We keep losing jobs where a customer has heavy castings or body panels to move between several machines and doesn't want a robot at each one. I'd like us to build a heavy six-axis robot arm that rides on a floor track, with the air and signal lines already run out to its tool. Plan on 200 a year.

The arm has to carry 165 kg and reach 2,655 mm from its turning axis to the wrist centre. The wrist must hold 940 N m on the fourth and fifth axes and 490 N m on the sixth. Tools bolt to an ISO 9409-1-125 flange. I need at least 100°/s on the three big axes and 160°/s on the wrist, a full turn at the base, and a full turn of the tool either way with its lines on. Stops should repeat within 0.1 mm with the carriage standing still. The track runs at 2 m/s with at least 3.5 m of usable travel, and an overrun at full speed must not wreck anything.

It works in a fenced cell with dust and coolant about, so IP67 for the wrist and IP54 for the rest of the arm. The concrete floor can be 10 mm out of level. Track and cable feed have to stay inside a strip 8.5 m by 2 m. The hall hoist lifts 1.25 t, and the arm must go on and off the track in one lift. The controller has its own cabinet outside the fence, with 480 V servo amplifiers (18 A continuous, 45 A peak per axis), 24 V and brake outputs.

**Design reasoning**

**What the load does to the shoulder**

The flange load is 165 × 9.81 = 1,620 N. The 940 N m allowed at the wrist puts it 0.58 m beyond the wrist centre. I set the shoulder 312 mm out from the turning axis, the lower arm at 1,075 mm, and the wrist 1,280 mm along and 225 mm above the elbow, which is 1,300 mm direct. With the lower arm leaning 76° the reach is 312 + 1,075 sin 76° + 1,300 = 2,655 mm.

In that pose the load puts 1,620 × 2.92 m = 4.7 kN m on J2. The arm's own weight adds about 5 kN m (an estimated 450 kg, centred 1.1 m out). An 18 A motor gives 30 N m, so through 201:1 at 80% J2 holds 4.8 kN m continuously. It needs help.

A counterweight half a metre behind the shoulder would have to weigh about 1 t, and the hoist limit rules that out. I use a spring balancer that pulls on a pin 240 mm behind the axis. Two nested springs, 24 and 19 mm wire, have 53 N/mm together. They pull about 13 kN upright and 24.4 kN at full lean, where the lever is 239 mm, so they return 5.8 kN m.

The worst point for J2 isn't full stretch. It is near 30° of lean with the forearm level, where the load side is about 7.1 kN m and the balancer gives only 2.5. That leaves 4.6 kN m against 4.8, with estimated masses.

**Where the wrist motors go**

With the wrist at the elbow's height, J3 holds 1,620 × 1.88 m = 3.05 kN m of load and about 1.15 kN m of forearm and wrist. That is 4.2 against 30 × 192 × 0.8 = 4.6 kN m. Three 12 kg motors at the wrist would add 36 × 9.81 × 1.3 = 460 N m and use up the margin. So they sit at the elbow and drive three nested shafts through the forearm.

The price is long shafts. The inner one is 20 mm thick and turns at up to 3,510 rpm. On end bearings 1.09 m apart it would whirl near 2,050 rpm. A needle bearing half way along, carried by the middle shaft, lifts that to an estimated 5,600. J5 and J6 are reached through mitre gears, so the controller must correct them as J4 turns, and J6 also as J5 tilts.

The 12 N m motors give J4 and J5 12 × 130 × 0.8 = 1,250 N m, and J6 12 × 81 × 0.8 = 780 N m. All six reducers are cycloidal units whose own bearings take the tilting moment, which lets the lower arm stand on one side of the shoulder without a second support.

**Castings**

At 200 a year the large housings are sand castings with cored rooms, machined only at their seats and holes. Turntable, lower arm, wrist housing, yoke and balancer can are ductile iron, and the base is cast iron. Elbow housing and forearm, the largest castings beyond the lower arm, are A356-T6 to spare J2 their weight. The forearm's 170/150 mm tube sees about 3.2 kN m near its root, or 17 MPa at standstill. Gears are case-hardened 16MnCr5. The mitre gears are bought, as are reducers, motors, guides and energy chains.

**Track and drive**

Buffers and carriage use up 1.79 m of bed. Two 2.1 m sections would leave 2.4 m of stroke, so I take three. That gives 4.51 m between buffers, and 4.31 m with the controller's limits 100 mm short of each.

The beams are box sections, 152 × 178 mm, welded to cross ties. Seats for rails and rack are milled after welding. Rails and racks are laid so that they bridge the bed's splices.

A ball screw loses on length: 50 mm thick and 6.3 m long, it whirls below 400 rpm, so 2 m/s would need a 300 mm lead. I use a module 4 helical rack. The pinion's pitch radius is 50.9 mm, so 2 m/s is 375 rpm, or 3,000 at the motor through 8:1. Thrust is 30 × 8 × 0.8 / 0.0509 = 3.8 kN continuous. The drive plate's holes allow 1 mm each way, and two screws push the pinion into mesh.

About 1,700 kg at 2 m/s carries 3.4 kJ. With the drive still pushing, an overrun brings some 4.7 kJ to a buffer rated for 8. Its 70 kN act 92 mm above the beams on a plate 220 mm wide and 38.1 mm thick: about 120 MPa in S355.

**Lines through turning joints**

J1's reducer is hollow. The harness rises through a pipe of 82 mm bore to a mast on the turntable, so ±185° of twist spreads over nearly 0.7 m. Two energy chains beside the bed keep power and encoder leads apart from air, tool line and earth. Four cells in the base keep the turn counts of the arm's six encoders.

Along the forearm the tool's air and signal lines run in a conduit. A fixed loop long enough for a full turn would hang where it can snag. Instead the conduit draws a slider forward by up to 450 mm against two springs, which push back with 70 to 270 N together.

**Assembly and service**

The bed is welded in sections, dowelled, bolted and levelled. The guide blocks go on before the second pair of rails. The turntable, J1 gearing and base are built as one unit and bolted to four risers by eight M20 screws on two dowels; the same screws release the whole arm. Then come J2, lower arm, balancer, elbow, forearm and wrist, then the arm's lines, and last the energy chains with their leads. The balancer is closed in a press. A jacking screw in its cap holds the piston while the arm's pin goes in or out, with the arm upright. Gear rooms have ports for grease.

**Check against the brief**

- Reach: met, 2,655 mm at J2's forward limit.
- Payload: to be tested. J2 has only about 4% in hand near 30° of lean, and the hose gear on the elbow may use it. J3 has about 9%, also on estimated masses. Both sums must be redone with the parts weighed. If J2's fails, the balancer needs stronger springs; if J3's fails, it needs J2's 201:1 ratio.
- Wrist moments: met, the motors hold 1,250, 1,250 and 780 N m against 940, 940 and 490.
- Flange: met, to ISO 9409-1-125.
- Joint speeds: not shown under load. At the motors' full 4,000 rpm the gearing allows 119°/s at the slowest big axis and 184°/s at the wrist, against 100 and 160. But at J2's worst point 100°/s takes 4.6 × 1.75 / 0.8 = 10 kW from a 5 kW motor, and J5 with 940 N m at 160°/s takes 3.3 kW from a 2.5 kW one. The motors' torque curves must cover that for the length of a move, or larger motors are needed.
- Amplifiers: met, the motors are wound for 480 V and take 18 A or 7.2 A at stall, where 18 A is allowed continuously.
- Full turn at the base: met, ±185°. J1 and the wrist axes have no hard stops, only the controller's limits. J1 needs a trailing stop between base and turntable, so that a runaway can't tear the 480 V cores.
- Full turn of the tool: met with J4 at its zero, missed when J4 is turned, because both wind the same conduit. Is that enough for the buyer's tools? If not, air and signals need a rotary feed-through at the flange, which takes payload.
- Repeatability: to be tested with 165 kg on the flange. The shaft stubs are ground before welding, so their run-out needs checking too.
- Track: met, 2 m/s and 4.31 m, of which 3.5 m are needed.
- Overrun: missed. The buffer takes the energy, but even spread over its full 240 mm, a stop from 2 m/s means 8.3 m/s². With the arm stretched across the track, 165 kg at 3.2 m and 450 kg at 1.4 m then load J1 with about 9.6 kN m, against its drive's 7.8 kN m peak. Hydraulic buffers with 400 mm of stroke must replace these, with their bodies out through the end plates: at even force 4 / 0.8 = 5 m/s², or 5.8 kN m. That costs some 0.3 m of travel and 0.6 m more of the strip's length. No buffer's force is quite even, so its maker must show that the peak stays below 7.8 / 1.16 = 6.7 m/s², with the arm's mass weighed. At that limit a buffer may press with 1,700 × 6.7 = 11.4 kN. The drive's peak of 9 kN would leave 2.4 kN of it, and the stop would take 3.4 / 2.4 = 1.4 m. So switches must cut the drive's power ahead of the buffers. The motor's brake then closes and adds 35 × 8 / 0.0509 = 5.5 kN, for which the buffers' force has to leave room. That leaves them 5.9 kN, which over 400 mm takes only 2.4 of the 3.4 kJ. The brake has to take the other 1.0 kJ, so the switches must sit far enough ahead that it is closed for at least the last 1.0 / 5.5 = 0.2 m.
- Strip: met, 7.3 × 1.72 m of the 8.5 × 2 m, with the chains' loops at full travel.
- Floor: met, the jack screws can raise the bed 13 mm, and the floor may be 10 mm out. The tray's sleepers don't adjust, so steel shims for up to 13 mm under each come with the track.
- One lift: an estimated 1,090 kg on a 1.25 t hoist, to be weighed. There are no lifting eyes, so it goes in slings. It needs rated eyes, placed about its centre of mass in a set pose, or it can tip.
- Sealing: IP54 is missed at the base. Its room is open underneath, with the encoder board inside, and the cable pipe is open at the top; it needs a floor plate and a seal round the cables. At the pipe's top the bundle turns by about 185 × 0.37 / 0.68 = 100° each way, and the seal must let it. The plate has to come together with the seal, or it holds the coolant that runs down the pipe. The wrist's IP67 and the rest of the arm's IP54 are to be tested. The arm's motors, reducers and covers have O-rings or gaskets. On the side away from J5's reducer a ball bearing sits in the gap between wrist housing and yoke, and its own seals aren't made for immersion. At 18 mm wide it would leave only 3 mm up to the screw heads in front of it. So it is 11 mm wide, and an 8 mm shaft seal runs between it and the heads, with its lip facing out. 1 m of water presses on the lip with 0.1 bar, and such seals bear 0.2.
- The conduit can rub on the wrist, so seven split wear rings clip onto the 1.46 m between its front guide and the tool. The slider only draws them away from the guide. They aren't drawn.

The model that follows has none of the changes that are still open. Buffers with their switches, J1's stop, lifting eyes, the seals at the base, the sealing tests and the open checks of payload, joint speeds and repeatability hold up its release; the feed-through waits for the buyer.

design.py (build123d, millimetres) builds the pieces and their assembly, and ends with product, the parts list, where each made piece names the folder of its shop programs. Part 1 of 6:

FILE: design.py
"""Heavy six-axis robot (165 kg payload, 2655 mm reach) on a floor track, with its hose package.

It works in a fenced cell, so rack, pinion and joints have no guards of their own.
The track is drawn in the product's frame. Each link of the arm has its own frame: X forward, Y left, Z up.
"""
import functools
import math
from collections import Counter, defaultdict
from itertools import accumulate
from typing import NamedTuple

from build123d import *


X, Y, Z = Vector(1, 0, 0), Vector(0, 1, 0), Vector(0, 0, 1)
CUT, KEEP = Mode.SUBTRACT, Mode.INTERSECT
PITCH = {3: 0.5, 4: 0.7, 5: 0.8, 6: 1, 8: 1.25, 10: 1.5, 12: 1.75, 16: 2, 20: 2.5, 24: 3}
CAP_HEAD = {3: (5.5, 2.5), 4: (7, 3), 5: (8.5, 4), 6: (10, 5), 8: (13, 6), 10: (16, 8), 12: (18, 10), 16: (24, 14), 20: (30, 17), 24: (36, 19)}  # ISO 4762: head, key


def at(origin=(0, 0, 0), z=Z, x=None):
    """A place whose z axis points the given way."""
    x = x or (Y if abs(z.X) > 0.9 else X)
    return Location(Plane(origin, x_dir=x - z * x.dot(z), z_dir=z))


def spot(place, *point):
    return (place * Pos(*point)).position


def way(place, direction):
    return (place * Pos(direction)).position - place.position


def on_circle(d, angles, place=Location()):
    return [spot(place * Rot(0, 0, a), d / 2, 0, 0) for a in angles]


def ring(d, count, place=Location()):
    """An even bolt circle that straddles the x axis."""
    return on_circle(d, [(k + 0.5) * 360 / count for k in range(count)], place)


def grid(xs, ys, zs):
    return [Vector(x, y, z) for x in xs for y in ys for z in zs]


def row(count, pitch):
    return [(k - (count - 1) / 2) * pitch for k in range(count)]


def both(half, middle=0):
    return middle - half, middle + half


class Holes(NamedTuple):
    """A pattern of like holes: their mouths, the way into the metal, diameter and depth."""
    mouths: list
    into: Vector
    d: float
    depth: float
    kind: str = "through"  # through, drilled (blind), tapped (blind), threaded (through) or reamed
    seat: tuple = (0, 0)  # counterbore: diameter, depth

    def heads(self, lift=0):
        """The places of the screws; lift is what lies between a head and the mouth."""
        return [at(p + self.into * (self.seat[1] - lift), -self.into) for p in self.mouths]

    def moved(self, place):
        return self._replace(mouths=[spot(place, p) for p in self.mouths], into=way(place, self.into))

    def behind(self, d, depth, kind="tapped"):
        """The matching holes in the piece that lies behind these."""
        return Holes([p + self.into * self.depth for p in self.mouths], self.into, d, depth, kind)

    def facing(self):
        """The holes for the other halves of the dowels that stand in these."""
        return self._replace(into=-self.into, depth=self.depth + 2)


def dowel_holes(mouths, into, d):
    return Holes(mouths, into, d, d, "reamed")


def zero_mark(point, into, depth=2):
    """A drilled dot. The two dots of an axis line up at its zero, and its encoder is set there"""
    return Holes([Vector(point)], into, 3, depth, "drilled")


class Round(NamedTuple):
    """A turned shape along z from start. A step is (diameter, z of its end), or (from, to, z) for a cone."""
    start: float
    outside: list
    inside: list = []
    edge: float = 0.5

    @property
    def end(self):
        return self.outside[-1][-1]

    def side(self, sign):
        """The outer (1) or inner (-1) line as (r, z), with a chamfer on each square edge."""
        steps, z, line = self.outside if sign > 0 else self.inside or [(0, self.end)], self.start, []
        for step in steps:
            line += [p for p in ((step[0] / 2, z), (step[-2] / 2, step[-1])) if p not in line[-1:]]
            z = step[-1]
        line = [(line[0][0] - sign * 9, self.start), *line, (line[-1][0] - sign * 9, self.end)]
        broken = []
        for before, (r, z), after in zip(line, line[1:], line[2:]):
            if r and before[1] == z and after[0] == r and (rise := sign * (r - before[0])) > 0:
                broken += [(r - sign * self.edge, z)] * (rise > 2 * self.edge) + [(r, z + self.edge)]
            elif r and after[1] == z and before[0] == r and (rise := sign * (r - after[0])) > 0:
                broken += [(r, z - self.edge)] + [(r - sign * self.edge, z)] * (rise > 2 * self.edge)
            else:
                broken.append((r, z))
        return list(dict.fromkeys(broken))


class Key(NamedTuple):
    """A parallel key, DIN 6885 A, and the depth of its pocket in the shaft."""
    w: float
    h: float
    length: float
    sunk: float

    def reach(self, bore):
        """From the axis to the floor of the hub's keyway."""
        return round(bore / 2 + self.h - self.sunk + 0.3, 1)


class Groove(NamedTuple):
    """A groove round a shaft, for a circlip or an O-ring: its floor's diameter, where it starts, and its width."""
    d: float
    z: float
    width: float


class Circlip(NamedTuple):
    """A circlip for a shaft, DIN 471, and its groove."""
    shaft: float
    t: float
    outer: float
    floor: float
    width: float

    def groove(self, z):
        return Groove(self.floor, z, self.width)


class SetScrew(NamedTuple):
    """A set screw, ISO 4026, in a hub: along y, a quarter turn from the key."""
    d: float
    length: float
    z: float

    def hole(self, hub, bore):
        return Holes([Vector(0, hub / 2, self.z)], -Y, self.d, (hub - bore) / 2 + 1, "threaded")

    def on(self, shaft):
        return at((0, shaft / 2 + self.length, self.z), Y)


class Gear(NamedTuple):
    module: float
    teeth: int
    face: tuple
    blank: Round
    key: Key = None
    helix: float = 0
    holes: list = []

    @property
    def radius(self):
        return self.module * self.teeth / 2 / math.cos(math.radians(self.helix))

    @property
    def bore(self):
        return min(step[0] for step in self.blank.inside)


class Mitre(NamedTuple):
    """A mitre gear; z runs from the cone's apex to the back of the hub, and its bore starts at front."""
    module: float
    teeth: int
    face: float
    bore: float
    hub: float
    front: float
    back: float
    key: Key
    nose: float = 10  # the teeth are faced off here

    @property
    def shoulder(self):
        return self.back + SHIM


class Motor(NamedTuple):
    """A servo motor; z runs out along the shaft from the flange's face, and its sockets look along -y."""
    name: str
    square: float
    corner: float
    flange: float
    length: float
    pilot: float
    holes: Holes
    shaft: float
    shoulder: float
    tip: float
    key: Key
    rotor: float
    cap: tuple
    socket: float
    grams: tuple  # stator, rotor, brake, encoder, cap

    @property
    def power_at(self):
        return Vector(0, -self.square / 2 - 12, 28 - self.length)

    @property
    def encoder_at(self):
        return Vector(0, -self.cap[0] / 2 - 12, -self.length - 20)


class Reducer(NamedTuple):
    """A cycloidal reducer with its main bearings; z = 0 is the face that its case is bolted down on."""
    name: str
    ratio: float
    d: float
    flange: float
    pilot: tuple  # diameter, length
    carrier: tuple  # diameter, from, to
    bore: list
    shaft: Round
    case_holes: Holes
    carrier_holes: Holes
    cord: float
    grams: tuple  # case, carrier, input
    dowels: tuple  # diameter; angles on the bolt circles of case and carrier
    seal: tuple = ()  # the O-ring in the carrier's face: the diameter that it encloses, and the face's z

    def between_bolts(self, holes, angle, z):
        return on_circle(2 * math.hypot(holes.mouths[0].X, holes.mouths[0].Y), [angle], Pos(0, 0, z))

    @property
    def case_dowel(self):
        return dowel_holes(self.between_bolts(self.case_holes, self.dowels[1], 0), Z, self.dowels[0])

    @property
    def carrier_dowel(self):
        z = self.seal[1] if self.seal else self.carrier[2]
        return dowel_holes(self.between_bolts(self.carrier_holes, self.dowels[2], z), -Z * math.copysign(1, z), self.dowels[0])

    @property
    def mark(self):
        return zero_mark((self.d / 2, 0, self.flange - 6), -X).moved(Rot(0, 0, self.dowels[1]))


class Folded(NamedTuple):
    """Bent sheet: the corners (x, z) of one face, the metal to their left; it runs along y, about y = 0."""
    corners: list
    t: float
    radius: float
    width: float
    holes: list = []
    window: tuple = ()  # in a level leg: the corner that it starts at, xs, ys


class Holder(NamedTuple):
    """A split holder round a hose or harness along z; its foot lies at x = -height."""
    bore: float
    outer: float
    height: float


class Chain(NamedTuple):
    """An energy chain: the x of its middle, the height of its moving end, and the bores of its strain reliefs."""
    x: float
    width: float
    shelf: float
    links: int
    bores: list


# ---------------------------------------------------------------- axes and pose
MOUNT_Z = 430
SHOULDER_OUT, SHOULDER_UP, LOWER_ARM, ELBOW_UP, FOREARM, HAND = 312, 670, 1075, 225, 1280, 215
J1, J2, J3, J4, J5, J6 = -1, -5, -7, 40, -12, -21  # J2 leans forward, J3 lifts against the lower arm
BASE = Pos(0, 0, MOUNT_Z) * Rot(0, 0, -90)
TURN = BASE * Rot(0, 0, J1)
ARM = TURN * Pos(SHOULDER_OUT, 0, SHOULDER_UP) * Rot(0, J2, 0)
ELBOW = ARM * Pos(0, 0, LOWER_ARM) * Rot(0, -J3, 0)
FORE_AXIS = at((0, 0, ELBOW_UP), X)  # z along the forearm, x to the left
FORE = ELBOW * FORE_AXIS
WRIST = ELBOW * Pos(FOREARM, 0, ELBOW_UP) * Rot(J4, 0, 0)
YOKE = WRIST * Rot(0, J5, 0)
TOOL = YOKE * Rot(J6, 0, 0) * at(z=X)  # z out of the flange, y toward the hose holder

# ---------------------------------------------------------------- bought units
KEY_6, KEY_8, KEY_10, KEY_12 = Key(6, 6, 18, 3.5), Key(8, 7, 32, 4), Key(10, 8, 50, 5), Key(12, 8, 40, 5)
KEY_LOW, KEY_SHORT = Key(10, 6, 28, 3.7), Key(12, 8, 32, 5)  # the peaks of J5's and J6's shafts, 58 and 29 N m, press their keys with under 100 MPa
CLIP_20, CLIP_40, CLIP_55 = Circlip(20, 1.2, 24.2, 19, 1.3), Circlip(40, 1.75, 46.3, 37.5, 1.85), Circlip(55, 2, 62.8, 52, 2.15)
GASKET, GASKET_GAP = 1.5, 1.2  # free and squeezed
BUSH_NIP, HUB_NIP = 0.04, 0.01  # a stock bush's outside over its nominal size, and a mitre gear's bore under it
SHIM = 0.5  # behind each mitre gear; picked to set the mesh
BACKLASH = 0.05  # of the module, off each wheel
PILOT_PLAY = 0.1  # between a pilot and its milled seat
BIG_MOTOR = Motor("AC servo motor 480 V 5 kW, stall torque 30 Nm at 18 A, up to 4000 rpm, with 35 Nm brake and absolute encoder", 174, 48, 18, 195, 114.3,
                  Holes(ring(200, 4, Pos(0, 0, -18)), Z, 13.5, 18), 35, 20, 79, KEY_10, 98, (112, 36), 28, (16500, 6200, 2800, 300, 200))
SMALL_MOTOR = Motor("AC servo motor 480 V 2.5 kW, stall torque 12 Nm at 7.2 A, up to 4000 rpm, with 15 Nm brake and absolute encoder", 130, 39, 14, 185, 110,
                    Holes(ring(145, 4, Pos(0, 0, -14)), Z, 9, 14), 24, 10, 50, KEY_8, 70, (90, 34), 22, (7400, 2800, 1400, 250, 150))
DRAW_BOLT = Holes([Vector(0, 0, BIG_MOTOR.tip + 22)], -Z, 9, 22)
SWING = Reducer("hollow cycloidal reducer RV-320C class, 46:1, with main bearings", 46, 450, 90, (384, 10), (340, -8, 108),
                [(149.98, 8), (130.1, 60), (142.1, 72.1), (130.1, 96), (104, 108)], Round(-64, [(120.02, 8), (130, 60.05), (142, 72.05), (130, 95)], [(100, 95)]),
                Holes(ring(420, 20, Pos(0, 0, 90)), -Z, 13.5, 90, seat=(20, 64)), Holes(ring(300, 12, Pos(0, 0, 108)), -Z, 16, 28, "tapped"), 3, (36000, 39000, 5000), (10, 0, 0), (264, 108))
MAIN_SIZE = (315, 62, (260, 28), (240, -26, 74), [(58, 0), (46, 74)])
MAIN_HOLES = (Holes(ring(288, 20, Pos(0, 0, 62)), -Z, 13.5, 62, seat=(20, 13)), Holes(ring(200, 12, Pos(0, 0, 74)), -Z, 16, 28, "tapped"), 3)
SHOULDER = Reducer("cycloidal reducer RV-500N class, 201:1, with main bearings", 201, *MAIN_SIZE, Round(-76, [(56, -5), (44, 60)], [(35, -15), (9, 5), (15, 60)]), *MAIN_HOLES, (22000, 33500, 1700), (10, 0, 0), (160, 74))
ELBOW_GEAR = Reducer("cycloidal reducer RV-500N class, 192:1, with main bearings", 192, *MAIN_SIZE, Round(-137, [(56, -5), (44, 60)], [(35, -76), (9, -56), (15, 60)]), *MAIN_HOLES, (22000, 33500, 2800), (10, 0, 0), (160, 74))
ROLL_ANGLES = [q + a for q in (90, 270) for a in row(5, 12)] + [q + a for q in (0, 180) for a in row(3, 12)]
ROLL = Reducer("hollow cycloidal reducer size 230, 65:1, with main bearings", 65, 236, 40, (196, 35), (184, -33, 48),
               [(75.1, 0), (85.1, 10.1), (75.1, 48)], Round(-65, [(75, 0.05), (85, 10.05), (75, 44)], [(60, -13), (48, 44)]),
               Holes(ring(214, 16, Pos(0, 0, 40)), -Z, 9, 40, seat=(14, 5)), Holes(on_circle(166, ROLL_ANGLES, Pos(0, 0, 48)), -Z, 8, 18, "tapped"), 2, (6500, 10000, 1800), (8, 0, 39), (140, 48))
BEND = Reducer("cycloidal reducer size 226, 65:1, with main bearings", 65, 226, 24, (170, 30), (124, -39, 22),
               [(60, -27), (44.1, -10), (48.1, 0.1), (40.1, 22)], Round(-60, [(35.01, -28), (44, -9.95), (48, 0.05), (40, 20)]),
               Holes(ring(200, 12, Pos(0, 0, 24)), -Z, 9, 24, seat=(14, 9)), Holes(on_circle(104, row(10, 30), Pos(0, 0, 22)), -Z, 11, 61, seat=(17, 11)), 2, (5600, 4400, 700), (8, 30, 0), (82, -39))
TWIST = Reducer("cycloidal reducer size 189, 81:1, with main bearings", 81, 189, 25, (140, 10), (118, -10, 32),
                [(56, -8), (40, -1), (26.1, 6), (34.1, 14.1), (26.1, 28), (0, 32)], Round(-25, [(19.97, -3), (26, 6.05), (34, 14.05), (26, 26)]),
                Holes(ring(168, 12, Pos(0, 0, 25)), -Z, 9, 25, seat=(14, 6)), Holes(ring(92, 8, Pos(0, 0, 32)), -Z, 10, 20, "tapped"), 2, (3700, 3200, 200), (8, 90, 0))
BEARINGS = {"6824": (120, 150, 16), "6912": (60, 85, 13), "6808": (40, 52, 7), "6804": (20, 32, 7), "6308": (40, 90, 23), "6004": (20, 42, 12), "16011": (55, 90, 11)}
NEEDLE_CUP, SEALED_CUP = (20.04, 26, 10), (20.04, 26, 16)  # HK 2010 and HK 2016 2RS
NEEDLE_THRUST, THRUST_WASHER = (20.1, 34.8, 1.95), (20.1, 34.6, 2.75)  # AXK 2035, between two LS 2035
# At peak torque the mitre gears' teeth bear about 230 MPa at the root and 870 MPa on the flank.
LARGE_MITRE, SMALL_MITRE = Mitre(3, 25, 13, 35, 54, 33.8, 63.5, KEY_LOW, 30), Mitre(2.5, 22, 11, 20, 34, 21.5, 39.5, KEY_6)
LONG_MITRE = LARGE_MITRE._replace(back=91.5)  # its key lies behind the inner shaft's bearings
RIVET_NUT = (9, 5, 15)  # M6 with a flush head: shank, and the thread's start and end under the face
HOSE_HOLDER, ARM_CLAMP, CABLE_CLAMP = Holder(64, 96, 90), Holder(28, 56, 30), Holder(19, 34, 30)
BASE_CLAMP, TABLE_CLAMP = Holder(33, 56, 70), Holder(28, 56, 70)
HOLDER_WIDTH, HOLDER_FOOT, HOLDER_SCREWS = 44, (6, 40, 90), 34
HOSE_GUIDE, SLIDING_HOLDER = Holder(104, 132, 90), HOSE_HOLDER._replace(bore=78)
GUIDE_RING, GRIP_RING = [Round(-28, [(118, -HOLDER_WIDTH / 2), (HOSE_GUIDE.bore, HOLDER_WIDTH / 2), (118, 28)], [(106, 96, -22), (96, d, -land), (d, land), (d, 96, 22), (96, 106, 28)], 2)
                         for d, land in ((86, 5), (HOSE_HOLDER.bore, 14))]  # the conduit slides in the one and is fast in the other


def foot_holes(holder):
    return Holes(grid([HOLDER_FOOT[0] - holder.height], [0], both(HOLDER_SCREWS)), -X, 6.6, HOLDER_FOOT[0])


# ---------------------------------------------------------------- track bed
SECTION, BED_START, SECTION_COUNT = 2100, -2250, 3
SECTIONS = [BED_START + SECTION * (k + 0.5) for k in range(SECTION_COUNT)]
BED_END = BED_START + SECTION * SECTION_COUNT
RAIL_X, RAIL_W, RAIL_H, SEAT_Z = 250, 45, 38, 252  # size 45 profile rail, ISO 12090
RAIL_L, RAIL_PITCH = 3150, 105
RAILS = [BED_START + RAIL_L * (k + 0.5) for k in range(2)]  # rails and racks bridge the bed's splices
RAIL_HOLES = Holes(grid([0], row(RAIL_L // RAIL_PITCH, RAIL_PITCH), [RAIL_H]), -Z, 14, RAIL_H, seat=(20, 17))
PLATE, SEAT_BAR, SEAT_H = 19.05, 25.4, 18
RAIL_SEAT, RACK_SEAT = (-42, 34.2, RAIL_W / 2), (-21, 17.1, 11.1)  # from, to and the shoulder, across the screws' line
RAIL_SEAT_HOLES = Holes(grid([0], row(SECTION // RAIL_PITCH, RAIL_PITCH), [0]), -Z, 12, SEAT_H, "threaded")
BEAM_W, BEAM_H, BEAM_WALL, BEAM_R, BEAM_X = 152.4, 177.8, 9.525, 12, 221
BEAM_TOP = SEAT_Z - SEAT_H
BEAM_BOTTOM, BEAM_IN, BEAM_OUT = BEAM_TOP - BEAM_H, BEAM_X - BEAM_W / 2, BEAM_X + BEAM_W / 2
TIE_L, TIE_W, FOOT_X = 820, 160, 362
TIES = [y + offset for y in SECTIONS for offset in both(750)]
GUSSET, GUSSET_T, GUSSET_Y = [(10, 0), (102, 0), (102, 12), (12, 100), (0, 100), (0, 10)], 12.7, 60  # out from the beam, up from the tie
JACK_THREAD, JACK_HEX, PAD_H = (30, 2), 38.1, 12.7
TIE_HOLES = Holes(grid(both(FOOT_X), [0], [PLATE]), -Z, JACK_THREAD[0], PLATE, "threaded")
JACK = Round(0, [(27, JACK_THREAD[0], 1.5), (JACK_THREAD[0], 72), (27, 78), (46, 94)], [(18, 94)])
JACK_NUT = (JACK_THREAD[0], 46, 15)  # locks the tie on the thread once the bed is level
FLOOR_PAD = Round(0, [(88, PAD_H)], [(18, PAD_H)], 0)
ANCHOR_L = 130  # what stands above the floor; the 125 mm that are bonded into it are left off
HELIX = 19.528
RACK_L, RACK_W, RACK_H, RACK_TEETH, RACK_X, RACK_TIP = 1200, 38.1, 38.1, 90, 180, -27
RACK_COUNT, RACK_HOLE_PITCH = 5, 100
RACK_HOLES = Holes(grid([0], row(RACK_L // RACK_HOLE_PITCH, RACK_HOLE_PITCH), [RACK_H]), -Z, 9, RACK_H, seat=(14, 8.5))
RACK_SEAT_HOLES = Holes(grid([0], row(SECTION // RACK_HOLE_PITCH, RACK_HOLE_PITCH), [0]), -Z, 8, SEAT_H, "threaded")
RACKS = [BED_START + RACK_L * (k + 0.5) for k in range(RACK_COUNT)]
TROUGH_Z, COVER_T, BEARER_Y = 184, 1.9, 400
TROUGH = [(-143, BEAM_TOP), (-108, BEAM_TOP), (-80, TROUGH_Z), (80, TROUGH_Z), (108, BEAM_TOP), (143, BEAM_TOP)]
COVER_SCREWS = [(-130, BEAM_TOP), (-60, TROUGH_Z), (60, TROUGH_Z), (130, BEAM_TOP)]
COVER = Folded(TROUGH, COVER_T, 2, SECTION - 2, [Holes([Vector(x, y, z + COVER_T) for x, z in COVER_SCREWS for y in both(BEARER_Y)], -Z, 7, COVER_T)])
WINDOW_COVER = COVER._replace(window=(2, both(55), (600, 800)))
BEARER = [(-BEAM_IN, BEAM_BOTTOM + 20), (BEAM_IN, BEAM_BOTTOM + 20), (BEAM_IN, BEAM_TOP), (111, BEAM_TOP), (83, TROUGH_Z),
          (-83, TROUGH_Z), (-111, BEAM_TOP), (-BEAM_IN, BEAM_TOP)]
BEARER_HOLES = Holes([Vector(x, z, PLATE / 2) for x, z in COVER_SCREWS], -Y, 6, 14, "tapped")
SPLICE_HOLES = [Holes(grid([x], (106, 166), [PLATE]), -Z, d, PLATE, kind) for x, d, kind in ((100, 17.5, "through"), (-100, 16, "threaded"))]
SPLICE_DOWELS = Holes(grid(both(120), [200], [PLATE]), -Z, 16, PLATE, "reamed")  # reamed through both plates before the seats are milled
# A buffer takes 8 kJ. 1700 kg at 2 m/s, with the drive still pushing, bring 4.7 kJ. The controller's limits lie 100 mm before the buffers.
BUFFER_D, BUFFER_L, BUFFER_STUD, BUFFER_X, BUFFER_Z = 160, 270, (20, 36), -40, 326  # beside the felt pinion's way
END_PLATE, END_PLATE_TOP, END_TONGUE = 38.1, 410, (110, 85)
END_PLATE_HOLES = Holes([Vector(BUFFER_X, BUFFER_Z, END_PLATE)], -Z, BUFFER_STUD[0], END_PLATE, "threaded")

# ---------------------------------------------------------------- tray and chains
TRAY_X, TRAY_Z, TRAY_TOP, TRAY_T, TRAY_L, TRAY_START = (435, 1205), 152.4, 225, 3.04, 2700, -650
TRAY = Folded([(TRAY_X[0], TRAY_TOP), (TRAY_X[0], TRAY_Z), (TRAY_X[1], TRAY_Z), (TRAY_X[1], TRAY_TOP)], TRAY_T, 4, TRAY_L)
TRAYS = [TRAY_START + TRAY_L * (k + 0.5) for k in range(2)]
TUBE, TUBE_WALL, TUBE_R = 38.1, 3.175, 5
# Each arm is screwed to the bed and to its tray, so that the bed's sections can be parted. All sections have the same holes.
TRAY_ARM_SEATS, TRAY_ARM_Z, TRAY_ARM_PLATE, TRAY_FLANGE = row(3, 600), 182, (80, 84, 9.53), (96, 46, 9.53)
TRAY_ARMS = [y + offset for y in SECTIONS for offset in TRAY_ARM_SEATS if y + offset > TRAY_START]
TRAY_ARM_L = TRAY_X[0] - BEAM_OUT - TRAY_ARM_PLATE[2] - TRAY_FLANGE[2]
TRAY_ARM_HOLES = Holes(grid(both(28), both(30), [TRAY_ARM_PLATE[2]]), -Z, 9, TRAY_ARM_PLATE[2])
TRAY_SCREWS = Holes(grid(both(36), [0], [TRAY_FLANGE[2] + TRAY_T]), -Z, 9, TRAY_T)
TRAY_FLANGE_HOLES = TRAY_SCREWS.behind(8, TRAY_FLANGE[2], "threaded")
TRAY_PLATES, TRAY_FLANGES = [[at((x, y, TRAY_ARM_Z), X) for y in TRAY_ARMS] for x in (BEAM_OUT, TRAY_X[0] - TRAY_FLANGE[2])]
BEAM_AT = at((0, SECTION / 2, BEAM_TOP - BEAM_H / 2), -Y)
TRAY_BEAM_HOLES = [TRAY_ARM_HOLES.moved(BEAM_AT.inverse() * at((BEAM_W / 2, y, TRAY_ARM_Z), X)).behind(8, BEAM_WALL, "threaded") for y in TRAY_ARM_SEATS]
SLEEPER, SLEEPERS = (TRAY_Z, 50.8, 700), [y + offset for y in TRAYS for offset in both(1000)]
CHAIN_H, CHAIN_PITCH, CHAIN_PLATE, CHAIN_PIN, CHAIN_BAR = 76, 143, 7, 24, (20, 8)
CHAIN_END, CHAIN_END_PIN, CHAIN_FIXED_Y, CHAIN_BORE_PITCH = 38, 64, 2200, 40
WIDE_CHAIN, NARROW_CHAIN = Chain(672, 440, 717, 29, [19, 30.5, 14.5, 26, 26, 26, 26, 26, 26]), Chain(1036, 240, 912, 31, [8.2, 8.2, 8.2, 6.2, 8.2])
BED_EARTH = Vector(520, 1950, TRAY_Z + TRAY_T)

# ---------------------------------------------------------------- carriage
BLOCK_W, BLOCK_L, BLOCK_H, BLOCK_Y = 86, 139, 60, 420
BLOCK_HOLES = Holes(grid(both(30), both(30), [BLOCK_H]), -Z, 10, 17, "tapped")  # ISO 12090-1
BLOCKS = [Pos(x, y, SEAT_Z) for x in both(RAIL_X) for y in both(BLOCK_Y)]
CARRIAGE_W, CARRIAGE_Y, CARRIAGE_T, CARRIAGE_WINDOW = 596, (-530, 720), 38.1, 330
BLOCK_SEAT = 5
BLOCK_SEATS = [(-CARRIAGE_W / 2, BLOCK_W / 2 - RAIL_X + 1), (RAIL_X - BLOCK_W / 2, CARRIAGE_W / 2)]  # milled underneath; the right shoulder is the datum
CARRIAGE_Z = SEAT_Z + BLOCK_H - BLOCK_SEAT
DECK_Z = CARRIAGE_Z + CARRIAGE_T
STROKE = (BED_START + BUFFER_L - CARRIAGE_Y[0], BED_END - BUFFER_L - CARRIAGE_Y[1])
RISER, RISER_AT, FOOT_BOLTS = 114.3, 236, [(225, 270), (270, 225)]
RISER_H = MOUNT_Z - DECK_Z
RISER_HOLES = Holes([Vector(x - RISER_AT, y - RISER_AT, RISER_H) for x, y in FOOT_BOLTS], -Z, 20, 36, "tapped")
FOOT_DOWEL = 222
RISER_DOWEL = dowel_holes([Vector(FOOT_DOWEL - RISER_AT, FOOT_DOWEL - RISER_AT, RISER_H)], -Z, 16)
TRACK_PINION = Gear(4, 24, (0, 40), Round(0, [(109.86, 40), (70, 56)], [(56, 10), (40, 56)]), KEY_12, -HELIX)
FELT_PINION = Gear(4, 18, (0, 30), Round(0, [(84.4, 30)], [(12.2, 30)]), None, -HELIX)
PITCH_LINE_X = RACK_X + RACK_TIP + TRACK_PINION.module
DRIVE_Y, DRIVE_Z, FELT_Y, FELT_Z, GEARBOX_RATIO = -402, 555, -590, 258, 8
GEARBOX = Pos(PITCH_LINE_X - TRACK_PINION.radius, DRIVE_Y, DECK_Z + PLATE)
GEARBOX_SQUARE, GEARBOX_FOOT, GEARBOX_PILOT, GEARBOX_REACH = 142, 80, 130, 174
GEARBOX_AXIS, PINION_Z = DRIVE_Z - DECK_Z - PLATE, SEAT_Z + 1
GEARBOX_HOLES = Holes(ring(165, 4, Pos(0, 0, 15)), -Z, 11, 15)
DRIVE_PLATE = (206, 190)
DRIVE_PLATE_HOLES = [Holes(grid(both(88), both(78), [0]), -Z, 12, PLATE, seat=(23, 12)), GEARBOX_HOLES.behind(10, PLATE, "threaded")]  # 1 mm each way sets the mesh
ADJUSTER, ADJUSTER_GAP = (25.4, 160), 14  # its two screws push the pinion into mesh, and hold it there
ADJUSTER_AT = GEARBOX * at((-DRIVE_PLATE[0] / 2 - ADJUSTER_GAP - ADJUSTER[0] / 2, ADJUSTER[1] / 2, ADJUSTER[0] / 2 - PLATE), -Y)
ADJUSTER_HOLES = Holes(grid([-ADJUSTER[0] / 2], [0], both(62, ADJUSTER[1] / 2)), X, 10, ADJUSTER[0], "threaded")
PINION_WASHER = Round(0.47, [(52, 10)], [(13, 10)], 0)
FELT_X, FELT_ARM = PITCH_LINE_X - FELT_PINION.radius, (50, 130, 12.7)
FELT_ARM_AT = Pos(FELT_X, FELT_Y, CARRIAGE_Z - FELT_ARM[2])
FELT_ARM_SCREWS = Holes(grid([0], (76, 100), [FELT_ARM[2] + CARRIAGE_T]), -Z, 9, CARRIAGE_T, seat=(14, 9))
FELT_ARM_HOLES = [FELT_ARM_SCREWS.behind(8, FELT_ARM[2], "threaded"), Holes([Vector(0, 0, FELT_ARM[2])], -Z, 10, FELT_ARM[2], "threaded")]
REST_PAD, REST_SQUEEZE = 10, 1  # soft, so that the motor stays true on its pilot
MOTOR_REST, MOTOR_REST_X = (101.6, 76.2, DRIVE_Z - BIG_MOTOR.square / 2 - DECK_Z - REST_PAD + REST_SQUEEZE), -135
# A pin drops through the carriage's block into the bed's lug at the track's zero.
ZERO_BLOCK, ZERO_BLOCK_AT = (22.225, 50.8, 54), Pos(-CARRIAGE_W / 2 - 22.225 / 2, -482, CARRIAGE_Z)
ZERO_BLOCK_HOLES = [Holes(grid([-ZERO_BLOCK[0] / 2], both(16), [22]), X, 6.6, ZERO_BLOCK[0]), Holes([Z * ZERO_BLOCK[2]], -Z, 8, ZERO_BLOCK[2], "reamed")]
ZERO_LUG, ZERO_LUG_TOP = (-332, 180), CARRIAGE_Z - 8  # out to, down to
ZERO_LUG_HOLE = Holes([Vector(ZERO_BLOCK_AT.position.X, ZERO_LUG_TOP, PLATE / 2)], -Y, 8, 16, "reamed")
CARRIAGE_TOOLING = Holes(grid(both(42, 235), [525], [DECK_Z]), -Z, 8, CARRIAGE_T, "threaded")  # for the mill's fixture
BOOM, BOOM_WALL, BOOM_R, BOOM_X, BOOM_Y, BOOM_PAD = 101.6, 4.763, 8, (-372, 1189), 640, (520, 150, 31.75)
BOOM_TOP = DECK_Z + BOOM_PAD[2] + BOOM
BOOM_PAD_HOLES = Holes(grid(row(3, 220), both(63), [BOOM_PAD[2]]), -Z, 13.5, BOOM_PAD[2])
SHELF_Y = BOOM_Y - 20
SHORT_POST_X, TALL_POST_X = 469, both(119, NARROW_CHAIN.x)
LOW_SHELF, HIGH_SHELF = (SHORT_POST_X - TUBE / 2, TALL_POST_X[0] - TUBE / 2), (TALL_POST_X[0] - TUBE / 2, TALL_POST_X[1] + TUBE / 2)
# The service box holds the rack's lubricator: its filler cap stands through the top, and its level is read at the front. Inside
SERVICE_X, SERVICE_Z, SERVICE_POST_X = -392, 585, -345
SERVICE_AT, SERVICE_SIZE, SERVICE_FLOOR = Pos(SERVICE_X, SHELF_Y, SERVICE_Z) * Rot(0, 0, 90), (170, 146, 122), 9.53  # x runs to the back
SIGHT_Z, SIGHT_HOLE, FILLER_D = 68, 32.5, 26
SERVICE_SCREWS = [Holes(grid([side * SERVICE_SIZE[0] / 2], both(45), [SERVICE_FLOOR / 2]), -X * side, 4.5, TRAY_T) for side in (-1, 1)]
SERVICE_BOX = Folded([(side * SERVICE_SIZE[0] / 2, z) for side, z in ((1, -3), (1, SERVICE_SIZE[2]), (-1, SERVICE_SIZE[2]), (-1, -3))], TRAY_T, 4, SERVICE_SIZE[1],
                     [Holes([Vector(-SERVICE_SIZE[0] / 2, 0, SIGHT_Z)], X, SIGHT_HOLE, TRAY_T), Holes([Z * SERVICE_SIZE[2]], -Z, FILLER_D + 2, TRAY_T), *SERVICE_SCREWS])
OILER_AT, OILER_HOLES, OILER_OUTLET = SERVICE_AT * Pos(0, 0, SERVICE_FLOOR), Holes(grid(both(42), [0], [8]), -Z, 9, 8), (10, -14)
SERVICE_FLOOR_HOLES = [OILER_HOLES.moved(Pos(0, 0, SERVICE_FLOOR)).behind(8, SERVICE_FLOOR, "threaded"), *[holes.behind(4, 10) for holes in SERVICE_SCREWS]]
# The service plate carries the gland of the track motor's leads and the oil line's union.
SERVICE_PLATE, SERVICE_PLATE_AT = (185, 92, 4.76), at((-422, BOOM_Y - BOOM / 2, 462), -Y)
SERVICE_PORTS, BULKHEAD_BORE, MOTOR_GLAND = [(-17, -14), (24, -14)], 16.5, (32, 36, 19)  # gland: thread, across flats, bore
DECK_CLAMPS = [at((-CARRIAGE_W / 2 - CABLE_CLAMP.height, y, DECK_Z - CARRIAGE_T / 2), Y, -X) for y in (320, -40)]
CARRIAGE_HOLES = [Holes([spot(b, p.X, p.Y, DECK_Z - SEAT_Z) for b in BLOCKS for p in BLOCK_HOLES.mouths], -Z, 11, CARRIAGE_T, seat=(17, 12)),
                  DRIVE_PLATE_HOLES[0].moved(GEARBOX).behind(10, CARRIAGE_T, "threaded"), FELT_ARM_SCREWS.moved(FELT_ARM_AT),
                  BOOM_PAD_HOLES.moved(Pos(0, BOOM_Y, DECK_Z)).behind(12, 24), CARRIAGE_TOOLING,
                  *[foot_holes(CABLE_CLAMP).moved(place).behind(6, 12) for place in DECK_CLAMPS], ZERO_BLOCK_HOLES[0].moved(ZERO_BLOCK_AT).behind(6, 16)]


def chain_end_holes(chain):
    return Holes(grid(both(chain.width / 2 - 16), [0], [CHAIN_H]), -Z, 6.6, CHAIN_H, seat=(12, CHAIN_H - 12))


# ---------------------------------------------------------------- base
STOCK = 3  # left on castings for machining
TOOLING_SEAT = (15, 5)  # sinks the thread for a fixture screw under a machined face
BASE_HALF, BASE_FOOT, BASE_TOP, BASE_CEILING, BASE_BACK, BASE_DRAFT = 305, 40, 215, 174, -466, 2
BASE_CONE = [(0, BASE_FOOT - 5), (318, BASE_FOOT - 5), (258, 172), (240, 198), (222, 206), (186, 206), (184, BASE_TOP), (0, BASE_TOP)]
BASE_ROOM = [(0, -60), (282, -60), (282, 70), (240, 166), (228, BASE_CEILING + STOCK), (172, BASE_CEILING + STOCK), (170, BASE_CEILING), (0, BASE_CEILING)]
BASE_FACET = [(292, BASE_FOOT), (340, BASE_FOOT), (340, 175), (262, 175)]
BASE_BOX, BASE_MOUTH = (300, 192), (260, 24, 170)
SPIGOT = 5
TABLE_Z = 318
SWING_AT = at((0, 0, TABLE_Z), -Z)
PIPE_TOP, PIPE_SEAL = 410, (95, 120, 12)
BASE_BORES = [(SWING.carrier[0] + PILOT_PLAY, BASE_TOP - SPIGOT), (PIPE_SEAL[1], BASE_TOP - SPIGOT - PIPE_SEAL[2]), (104, BASE_CEILING)]
PIPE = Round(186, [(93, 95, 190), (95, PIPE_TOP), (128, PIPE_TOP + 7)], [(90, 82, 190), (82, PIPE_TOP + 2), (82, 92, PIPE_TOP + 7)])
PIPE_HOLES, PIPE_GROOVE = Holes(ring(112, 4, Pos(0, 0, PIPE.end)), -Z, 5.5, 7), Groove(90.4, 398, 4.15)
BASE_CLAMP_AT = at((-120, 0, BASE_CEILING - BASE_CLAMP.height), X, -Z)
PANEL, PANEL_AT = (292, 182, 4.76), at((BASE_BACK - GASKET_GAP, 0, 97), -X, -Y)  # x to the right, y up, z outward
PANEL_HOLES = Holes(grid(both(138), row(3, 72), [PANEL[2]]), -Z, 6.6, PANEL[2] + GASKET_GAP)
SOCKET_AT = [(-106, 0), (-50, -12)]  # power, signal
SOCKET_SIZES, SOCKET_WIDTHS = [(140, 112, 130), (93, 65, 83)], (43, 35, 32)  # flange, cut-out and screws of the heavy-duty housings 24 B and 10 B
UNION_AT = [(0, 4), (0, -30), (-67, 56)]
LINE_SOCKET_AT = (-30, 56)
BATTERY_AT, BATTERY_BOX, CELL = (76, -28), (76, 72, 2), (33, 61)  # size D, IEC R20
BOARD, BOARD_AT, BOARD_LIFT = (132, 46, 1.6), (58, 45), 8
BOARD_HOLES = Holes(grid(both(61), both(18), [BOARD[2]]), -Z, 3.2, BOARD[2])
LINK_NETS = ["+24V_ENC", "0V", *[f"J{axis}_{line}" for axis in range(1, 7) for line in ("RD", "XRD")], "SCREEN"]
BASE_TOOLING = Holes(grid(both(268), both(268), [0]), Z, 10, BASE_FOOT, "threaded", TOOLING_SEAT)
BASE_BOLTS = Holes([Vector(sx * x, sy * y, BASE_FOOT) for x, y in FOOT_BOLTS for sx in (-1, 1) for sy in (-1, 1)], -Z, 24, BASE_FOOT, seat=(40, 1))
SWING_BOLTS = Holes([Vector(p.X, p.Y, BASE_CEILING) for p in SWING.carrier_holes.mouths], Z, 17.5, BASE_TOP - SPIGOT - BASE_CEILING)
BASE_EARTH = Holes([Vector(-420, 115, BASE_BOX[1])], -Z, 6, 14, "tapped")
BASE_DOWELS = dowel_holes([Vector(side * FOOT_DOWEL, side * FOOT_DOWEL, 0) for side in (-1, 1)], -Z, RISER_DOWEL.d)
# J1's old grease leaves at the bottom, through the reducer's carrier and a gallery in the base
DRAIN_AT, DRAIN_R, DRAIN_Z, DRAIN_BOSS = Rot(0, 0, 120), 125, 191.5, (258, 32, (165, 206))  # boss: face, width, heights
SWING_PASSAGE = Holes([Vector(DRAIN_R, 0, TABLE_Z - SWING.carrier[1])], -Z, 10, SWING.carrier[2] - SWING.carrier[1]).moved(DRAIN_AT)
SWING_DRAIN = Holes([Vector(DRAIN_BOSS[0], 0, DRAIN_Z)], -X, 16, 20, "tapped").moved(DRAIN_AT)
GALLERY = [SWING_DRAIN._replace(d=14, depth=DRAIN_BOSS[0] - DRAIN_R + 6, kind="drilled"), SWING_PASSAGE.behind(10, BASE_TOP - SPIGOT - DRAIN_Z, "drilled"), SWING_DRAIN]
BASE_HOLES = [BASE_BOLTS, SWING_BOLTS, PANEL_HOLES.moved(PANEL_AT).behind(6, 12), foot_holes(BASE_CLAMP).moved(BASE_CLAMP_AT).behind(6, 12), BASE_EARTH,
              BASE_DOWELS.facing(), SWING.carrier_dowel.moved(SWING_AT).facing(), *GALLERY, zero_mark((228, 0, 204.5), -Z, 3)]

# ---------------------------------------------------------------- turntable
TABLE = [(0, TABLE_Z), (226, TABLE_Z), (230, TABLE_Z + 4), (285, TABLE_Z + 4), (284, 352), (280, 356), (258, 358), (240, 382), (232, 385), (0, 385)]
PILOT_DEPTH, PINION_ROOM, INPUT_ROOM = 8, 74, 100
CENTRE_GEAR = Gear(3, 81, (6, 34), Round(0, [(132, 3), (160, 6), (249, 34), (160, 37), (132, 40)], [(119.98, 40)]), KEY_SHORT)
SWING_SET_SCREW = SetScrew(6, 10, 13)
SWING_PINION = Gear(3, 21, (27, 59), Round(0, [(54, 27), (69, 59)], [(35.01, 59)]), KEY_10, holes=[SWING_SET_SCREW.hole(54, 35)])
CENTRE_GEAR_Z = 326
SWING_MOTOR_AT = at((0, -CENTRE_GEAR.radius - SWING_PINION.radius, PIPE_TOP), -Z, Y)
TABLE_BORES = [(SWING.pilot[0] + PILOT_PLAY, 329), (262, 364), (149.98, 382.2), (140, 386), (95.1, PIPE_TOP)]  # diameter, top
TABLE_PAD = [(-95, -248), (95, -248), (95, -60), (70, 70), (-70, 70), (-95, -60)]
SHOULDER_SEAT, SHOULDER_MOTOR_Y, UPRIGHT_Y = 8, -88, 56
SHOULDER_AXIS = at((SHOULDER_OUT, 0, SHOULDER_UP), Y)
UPRIGHT = [(0, SHOULDER_MOTOR_Y), (128, SHOULDER_MOTOR_Y), (130, -80), (146, -78), (152, -72), (154, -54), (169, -50), (174, -44), (176, UPRIGHT_Y - 4), (172, UPRIGHT_Y), (0, UPRIGHT_Y)]
UPRIGHT_BORES = [(SHOULDER.d + 5, SHOULDER_SEAT), (SHOULDER.pilot[0] + PILOT_PLAY, -22)]  # diameter, floor
UPRIGHT_ROOM = (236, -55)  # diameter, floor
PEDESTAL = [(345, [(104, -172), (212, -172), (305, -62), (305, 56), (246, 112), (104, 112)]),
            (470, [(135, -112), (262, -112), (336, -56), (336, 46), (300, 54), (135, 54)]),
            (600, [(160, -70), (370, -70), (420, -46), (420, 40), (390, 48), (160, 48)])]
PEDESTAL_WINDOW, PEDESTAL_WALL, PEDESTAL_FLOOR = (-13, 412, 60, 66), 20, [(0, 330), (330, 330), (330, 354), (246, 354), (240, 388), (0, 388)]
TABLE_ROOM, TABLE_RIBS = [(146, 316), (182, 316), (182, 360), (222, 360), (222, 372), (146, 372)], [((0, 300), both(32)), ((-300, 0), (-54, 32)), (both(16), (0, 300)), (both(60), (-300, 0))]
NOSE_RIB = ((270, 324), (22, 52), (326, 450))
SIDE_PADS, SIDE_PAD_Z = [((30, 180), (190, 385)), ((-30, 140), (-294, -190))], (324, 365)
# The harness rises along J1's axis to the top of a mast, so that its twist spreads over 0.7 m, and comes down the mast's back
MAST_T, MAST_TOP, MAST_BACK = 9.53, 400, 290  # thickness; the heights of its two clamps
CABLE_MAST = Folded([(-90, 0), (0, 0), (0, MAST_TOP + 47)], MAST_T, 15, 60, [
    Holes(grid((-76, -50), both(16), [MAST_T]), -Z, 9, MAST_T), Holes(grid([0], [0], both(HOLDER_SCREWS, MAST_TOP) + both(HOLDER_SCREWS, MAST_BACK)), -X, 6, MAST_T, "threaded")])
CABLE_MAST_AT = Pos(-100, -26, TABLE[-1][1])
MAST_CLAMPS = [CABLE_MAST_AT * Pos(BASE_CLAMP.height, 0, MAST_TOP), CABLE_MAST_AT * at((-MAST_T - BASE_CLAMP.height, 0, MAST_BACK), -Z, -X)]
TABLE_CLAMPS = [(TABLE_CLAMP, at((0, 122, TABLE[-1][1] + TABLE_CLAMP.height), Y, Z)), (ARM_CLAMP, at((105, 355, SIDE_PAD_Z[1] + ARM_CLAMP.height), X, Z)),
                (CABLE_CLAMP, at((57, -272, SIDE_PAD_Z[1] + CABLE_CLAMP.height), X, Z))]
SHOULDER_STOPS, STOP_LUG, STOP_R, STOP_Y = (107, -66), ((160, 276), (-22, 56), 52), 228, 22  # angles from upright; lug: radii, across, thickness
STOP_PAD = (50, 36, 8)
BALANCER_Y, BALANCER_DIP, CRANK, TRUNNION_R = 200, 4.5, 240, 714
TRUNNION = spot(Pos(SHOULDER_OUT, BALANCER_Y, SHOULDER_UP) * Rot(0, -BALANCER_DIP, 0), -TRUNNION_R, 0, 0)
CHEEK_IN, CHEEK_OUT, CHEEK_R = 158, 194, 58
CHEEK_FOOT, CRADLE = [(-440, 340), (-110, 340), (-110, 372)], [(-440, 6), (-110, 6), (-40, 250), (-110, 394), (-440, 394)]
CRADLE_Z, CRADLE_WALL = (324, 384), 14  # a closed box, which the outer trunnion's 12 kN hardly twist
CRADLE_ROOM, CRADLE_CORE_HOLES = ((-424, -126), (50, 350)), [(-360, 130), (-280, 280)]
TRUNNION_BUSH = (40, 50, 22, 66, 2.5)  # bore, outside, length, flange, its thickness
TRUNNION_PIN = Round(-62, [(38, 39.95, -59), (39.95, 0), (88, 12)], edge=1)
TRUNNION_HOLES = Holes(ring(66, 4, Pos(0, 0, 12)), -Z, 9, 12)
TRUNNION_PINS = [at(TRUNNION + Y * side * CHEEK_OUT, Y * side) for side in (-1, 1)]
CHEEK_HOLDER = at((-250, BALANCER_Y + CHEEK_OUT - 4 + HOSE_HOLDER.height, 478), Vector(1, 0, -1).normalized(), Y)
GREASE_R = 106
TABLE_TOOLING = Holes(grid([55, 155], [300], [SIDE_PAD_Z[1]]) + grid([0, 115], [-270], [SIDE_PAD_Z[1]]), -Z, 10, 44, "threaded")
SHOULDER_GREASE = Holes(on_circle(2 * GREASE_R, (90, 270), SHOULDER_AXIS * Pos(0, 0, SHOULDER_MOTOR_Y)), Y, 10, 34, "threaded", (22, 5))
SWING_GREASE, SWING_VENT = [Holes([Vector(x, y, TABLE[-1][1])], -Z, 10, 22, "threaded") for x, y in ((-62, 100), (-110, 30))]


def stop_face(angle):
    """The face of a shoulder stop's lug; z looks toward the arm's lug, x outward."""
    sign = math.copysign(1, angle)
    return Pos(SHOULDER_OUT, STOP_Y, SHOULDER_UP) * Rot(0, angle, 0) * at((sign * STOP_PAD[2], 0, STOP_R), -X * sign, Z)


PAD_STUD = Holes([Vector(0, 0, 0)], -Z, 8, 16, "tapped")
TABLE_HOLES = [SWING.case_holes.moved(SWING_AT).behind(12, 28), BIG_MOTOR.holes.moved(SWING_MOTOR_AT).behind(12, 22), PIPE_HOLES.behind(5, 12),
               SHOULDER.case_holes.moved(SHOULDER_AXIS * Pos(0, 0, SHOULDER_SEAT)).behind(12, 26),
               BIG_MOTOR.holes.moved(SHOULDER_AXIS * Pos(0, 0, SHOULDER_MOTOR_Y)).behind(12, 22), SWING_GREASE, SWING_VENT, CABLE_MAST.holes[0].moved(CABLE_MAST_AT).behind(8, 14),
               SWING.case_dowel.moved(SWING_AT).facing(), SHOULDER.case_dowel.moved(SHOULDER_AXIS * Pos(0, 0, SHOULDER_SEAT)).facing(),
               Holes([TRUNNION_PINS[1].position], -Y, TRUNNION_BUSH[0], 2 * CHEEK_OUT),
               *[TRUNNION_HOLES.moved(place).behind(8, 18) for place in TRUNNION_PINS], *[PAD_STUD.moved(stop_face(a)) for a in SHOULDER_STOPS],
               *[foot_holes(holder).moved(place).behind(6, 12) for holder, place in (*TABLE_CLAMPS, (HOSE_HOLDER, CHEEK_HOLDER))]]

# ---------------------------------------------------------------- balancer: z runs from the trunnions toward the arm's pin
CRANK_PIN = spot(Pos(0, BALANCER_Y, 0) * Rot(0, -BALANCER_DIP, 0), -CRANK, 0, 0)
BALANCER_LINE = spot(ARM, CRANK_PIN) - spot(TURN, TRUNNION)
BALANCER = at(spot(TURN, TRUNNION), BALANCER_LINE.normalized(), way(TURN, Y))
CAN = Round(-150, [(290, -126), (290, 266, -112), (266, 310), (266, 246, 324), (246, 110, 330), (110, 96, 340)], [(252, -140), (244, 300), (244, 240, 302), (55, 340)])
CAN_BOSS, CAN_BOSS_FACE = (124, 96), 154
CAN_BORES = [Holes([X * side * CAN_BOSS_FACE], -X * side, TRUNNION_BUSH[1], 25) for side in (-1, 1)]
CAN_CAP = Round(-371, [(56, 60, -361), (230, 256, -347), (256, 259, -164), (290, -150), (251.9, -144)], [(0, -345), (226, 243, -337), (243, 244, -144)])
CAN_CAP_HOLES = Holes(ring(274, 8, Pos(0, 0, -164)), Z, 9, 14)
# The cap is put on and taken off in a press. With the arm upright, the cap's jacking screw pushes the piston on until the arm's pin is free;
# at work a lock nut under its head keeps it clear of the piston.
JACKING_HOLE, JACKING_LIFT = Holes([Z * CAN_CAP.start], Z, 24, CAN_CAP.inside[0][1] - CAN_CAP.start, "threaded"), 12
CAN_PORT = Holes([Vector(54, -84, 327)], -Z, 16, 25, "threaded")
CAN_HOLES = [CAN_PORT, CAN_CAP_HOLES.behind(8, 19)]
# The springs pull with 13 kN upright and 24 kN at full lean. That leaves J2 less than 4800 N m to hold, with or without the load.
# They are wound with opposite hands, and their shear stress runs from 350 to 680 MPa.
SPRING_SEAT, SPRING_FREE = 302, 840
OUTER_SPRING, INNER_SPRING = (24, 238, 10.25), (19, 184, 13.75)  # wire, outside, working coils
ROD_D, ROD_L, EYE_REACH = 44.45, 688, 85
PISTON_Z = BALANCER_LINE.length - EYE_REACH - ROD_L
SPRING_FITTED = SPRING_SEAT - PISTON_Z
PISTON = Round(-20, [(236, 0), (143, 14)], [(21, 0), (44.6, 14)], 1)
ROD_HOLES = [Holes([Vector(0, 0, 0)], Z, 20, 46, "tapped"), Holes([Vector(0, 0, ROD_L)], -Z, 20, 36, "tapped")]
ROD_BUSH, EYE_BUSH = (44.55, 55, 38), (40, 50, 54)
EYE_D, EYE_W, EYE_SHANK = 84, 54, 50
EYE_HOLE = Holes([Vector(-EYE_REACH, 0, 0)], X, 20, 36, "tapped")

# ---------------------------------------------------------------- lower arm
HUB_R, HEAD_R, ARM_EDGE, ARM_DRAFT = 190, 165, 14, 1
HUB_FACE, HEAD_FACE, ARM_OUT = 77, 257, 340
ARM_FRONT = [(190, 0), (182, 300), (142, 640), (130, 830), (165, LOWER_ARM)]  # x, z
ARM_REAR = [(-190, 0), (-150, 300), (-103, 640), (-106, 830), (-165, LOWER_ARM)]
ARM_INNER = [(80, 200), (108, 410), (164, 640), (196, 850), (202, 1000)]  # y, z
ARM_OUTER = [(222, -220), (227, 15), (319, 190), (338, 1280)]
ARM_WALL, ARM_ROOM_TOP = 12, 880
HUB_GROOVE, HUB_RING, HUB_ROOM, HEAD_RECESS = (166, 236, 198), 250, (150, 200), (244, 298)  # diameters, floor
ARM_WINDOWS, ARM_WINDOW_D = [(20, 420), (15, 700)], 70  # core holes behind the harness rail
ARM_LUG, ARM_LUG_Y, ARM_LUG_ANGLES = (192, 252), 0, (-5, 30)
ELBOW_BLOCK, ELBOW_BLOCK_Y, ELBOW_BLOCK_ANGLES = (192, 264), 156, (-108, -86)
FORK_R, FORK_HALF, FORK_GAP, FORK_ROOT = 52, 62, 58, [(-135, -105), (-135, 100)]
ARM_PIN = Round(-2 * FORK_HALF, [(38, 39.95, 3 - 2 * FORK_HALF), (39.95, 0), (80, 8)], edge=1)
ARM_PIN_AT, ARM_PIN_HOLES = at(CRANK_PIN + Y * FORK_HALF, Y), Holes(ring(60, 2, Pos(0, 0, 8)), -Z, 9, 8)
HEAD_AXIS = at((0, 0, LOWER_ARM), Y)
HUB_BOLTS = Holes([Vector(p.X, HUB_GROOVE[2], p.Y) for p in SHOULDER.carrier_holes.mouths], -Y, 17.5, HUB_GROOVE[2] - HUB_FACE - SPIGOT)

HEAD_BOLTS = Holes([Vector(p.X, HEAD_RECESS[1], LOWER_ARM + p.Y) for p in ELBOW_GEAR.carrier_holes.mouths], -Y, 17.5, HEAD_RECESS[1] - HEAD_FACE - SPIGOT)
ARM_GREASE = [Holes(grid(both(40), [226], [-20]), -Y, 10, 27, "threaded", (22, 3)), Holes(grid([0], [HEAD_RECESS[1]], [LOWER_ARM]), -Y, 10, 37, "threaded")]
DRAW_PORT = Holes([Y * ARM_GREASE[0].mouths[0].Y], -Y, 16, ARM_GREASE[0].depth, "threaded")  # the J2 motor's draw bolt comes out here
ARM_BOSSES = [(158, ARM_OUT, 192), (158, ARM_OUT, 300), (106, ARM_OUT, 800), (108, ARM_OUT, 870), (168, 236, -29)]
ELBOW_PADS = [Pos(0, 178, LOWER_ARM) * Rot(0, -angle, 0) * at((STOP_R, 0, -side * STOP_PAD[2]), Z * side) for side, angle in zip((-1, 1), ELBOW_BLOCK_ANGLES)]
HARNESS_RAIL_T = 6.35
HARNESS_RAIL = [(16, 115), (76, 115), (76, 196), (150, 196), (150, 306), (76, 340), (76, 660), (86, 700), (86, 962), (16, 962), (-26, 760), (-26, 360)]
RAIL_FACE = ARM_OUT + HARNESS_RAIL_T
HARNESS_RAIL_HOLES = Holes(grid([40], [RAIL_FACE], (290, 560, 820)), -Y, 9, HARNESS_RAIL_T)
ARM_CLAMPS = [at((x, RAIL_FACE + ARM_CLAMP.height, z), Z, Y) for x, z in ((46, 165), (56, 912))]
ARM_HOLDERS = [Pos(x, RAIL_FACE + HOSE_HOLDER.height, z) * Rot(0, -lean, 0) * at(z=Z, x=Y)  # the conduit slides in the upper one, which leans back toward the middle of J3's range
               for x, z, lean in ((122, 251, 0), (40, 754, 20))]
ARM_HOLES = [HUB_BOLTS, HEAD_BOLTS, Holes([ARM_PIN_AT.position], -Y, EYE_BUSH[0], 2 * FORK_HALF),
             ARM_PIN_HOLES.moved(ARM_PIN_AT).behind(8, 16), HARNESS_RAIL_HOLES.behind(8, 14), *[PAD_STUD.moved(place) for place in ELBOW_PADS], DRAW_PORT,
             *[SHOULDER.carrier_dowel.moved(at((0, face + SPIGOT - SHOULDER.carrier[2], z), Y)).facing() for face, z in ((HUB_FACE, 0), (HEAD_FACE, LOWER_ARM))],
             zero_mark((164, ARM_INNER[0][0], 0), Y), zero_mark((162, HEAD_FACE + 10, LOWER_ARM), -X)]

# ---------------------------------------------------------------- elbow housing
ELBOW_SEAT, ELBOW_MOTOR_Y, ELBOW_RING = 188, 31, (326, 147)
# A bell widens from the J3 motor's seat to the reducer's ring, and a hollow web sweeps down in front of it from the gear case.
ELBOW_BELL, ELBOW_DECK, ELBOW_ROOM = [(124, ELBOW_MOTOR_Y + 2), (130, 90), (160, ELBOW_RING[1] + 4)], 112, (62, 140)  # bell: r, y; the flat under the wrist motors; room: y
ELBOW_WEB = [(-122, (96, 138), (-42, 138)), (-60, (96, 149), (-42, 176)), (2, (96, 153), (-42, 184)), (64, (96, 173), (-44, 184)),
             (126, (88, 197), (-76, 178)), (188, (80, 202), (-112, 156)), (250, (80, 200), (-120, 134))]  # z, xs, ys
ELBOW_WALL, ELBOW_EDGE, ELBOW_POCKET = 16, 19, ((-20, 14), (-102, 106))  # the pocket beside the J3 motor: ys, zs
ELBOW_SHOULDER = ((92, 114), 40, [(-20, 157), (-20, 0), (157, 0)])  # carries the ring's face up to the gear case
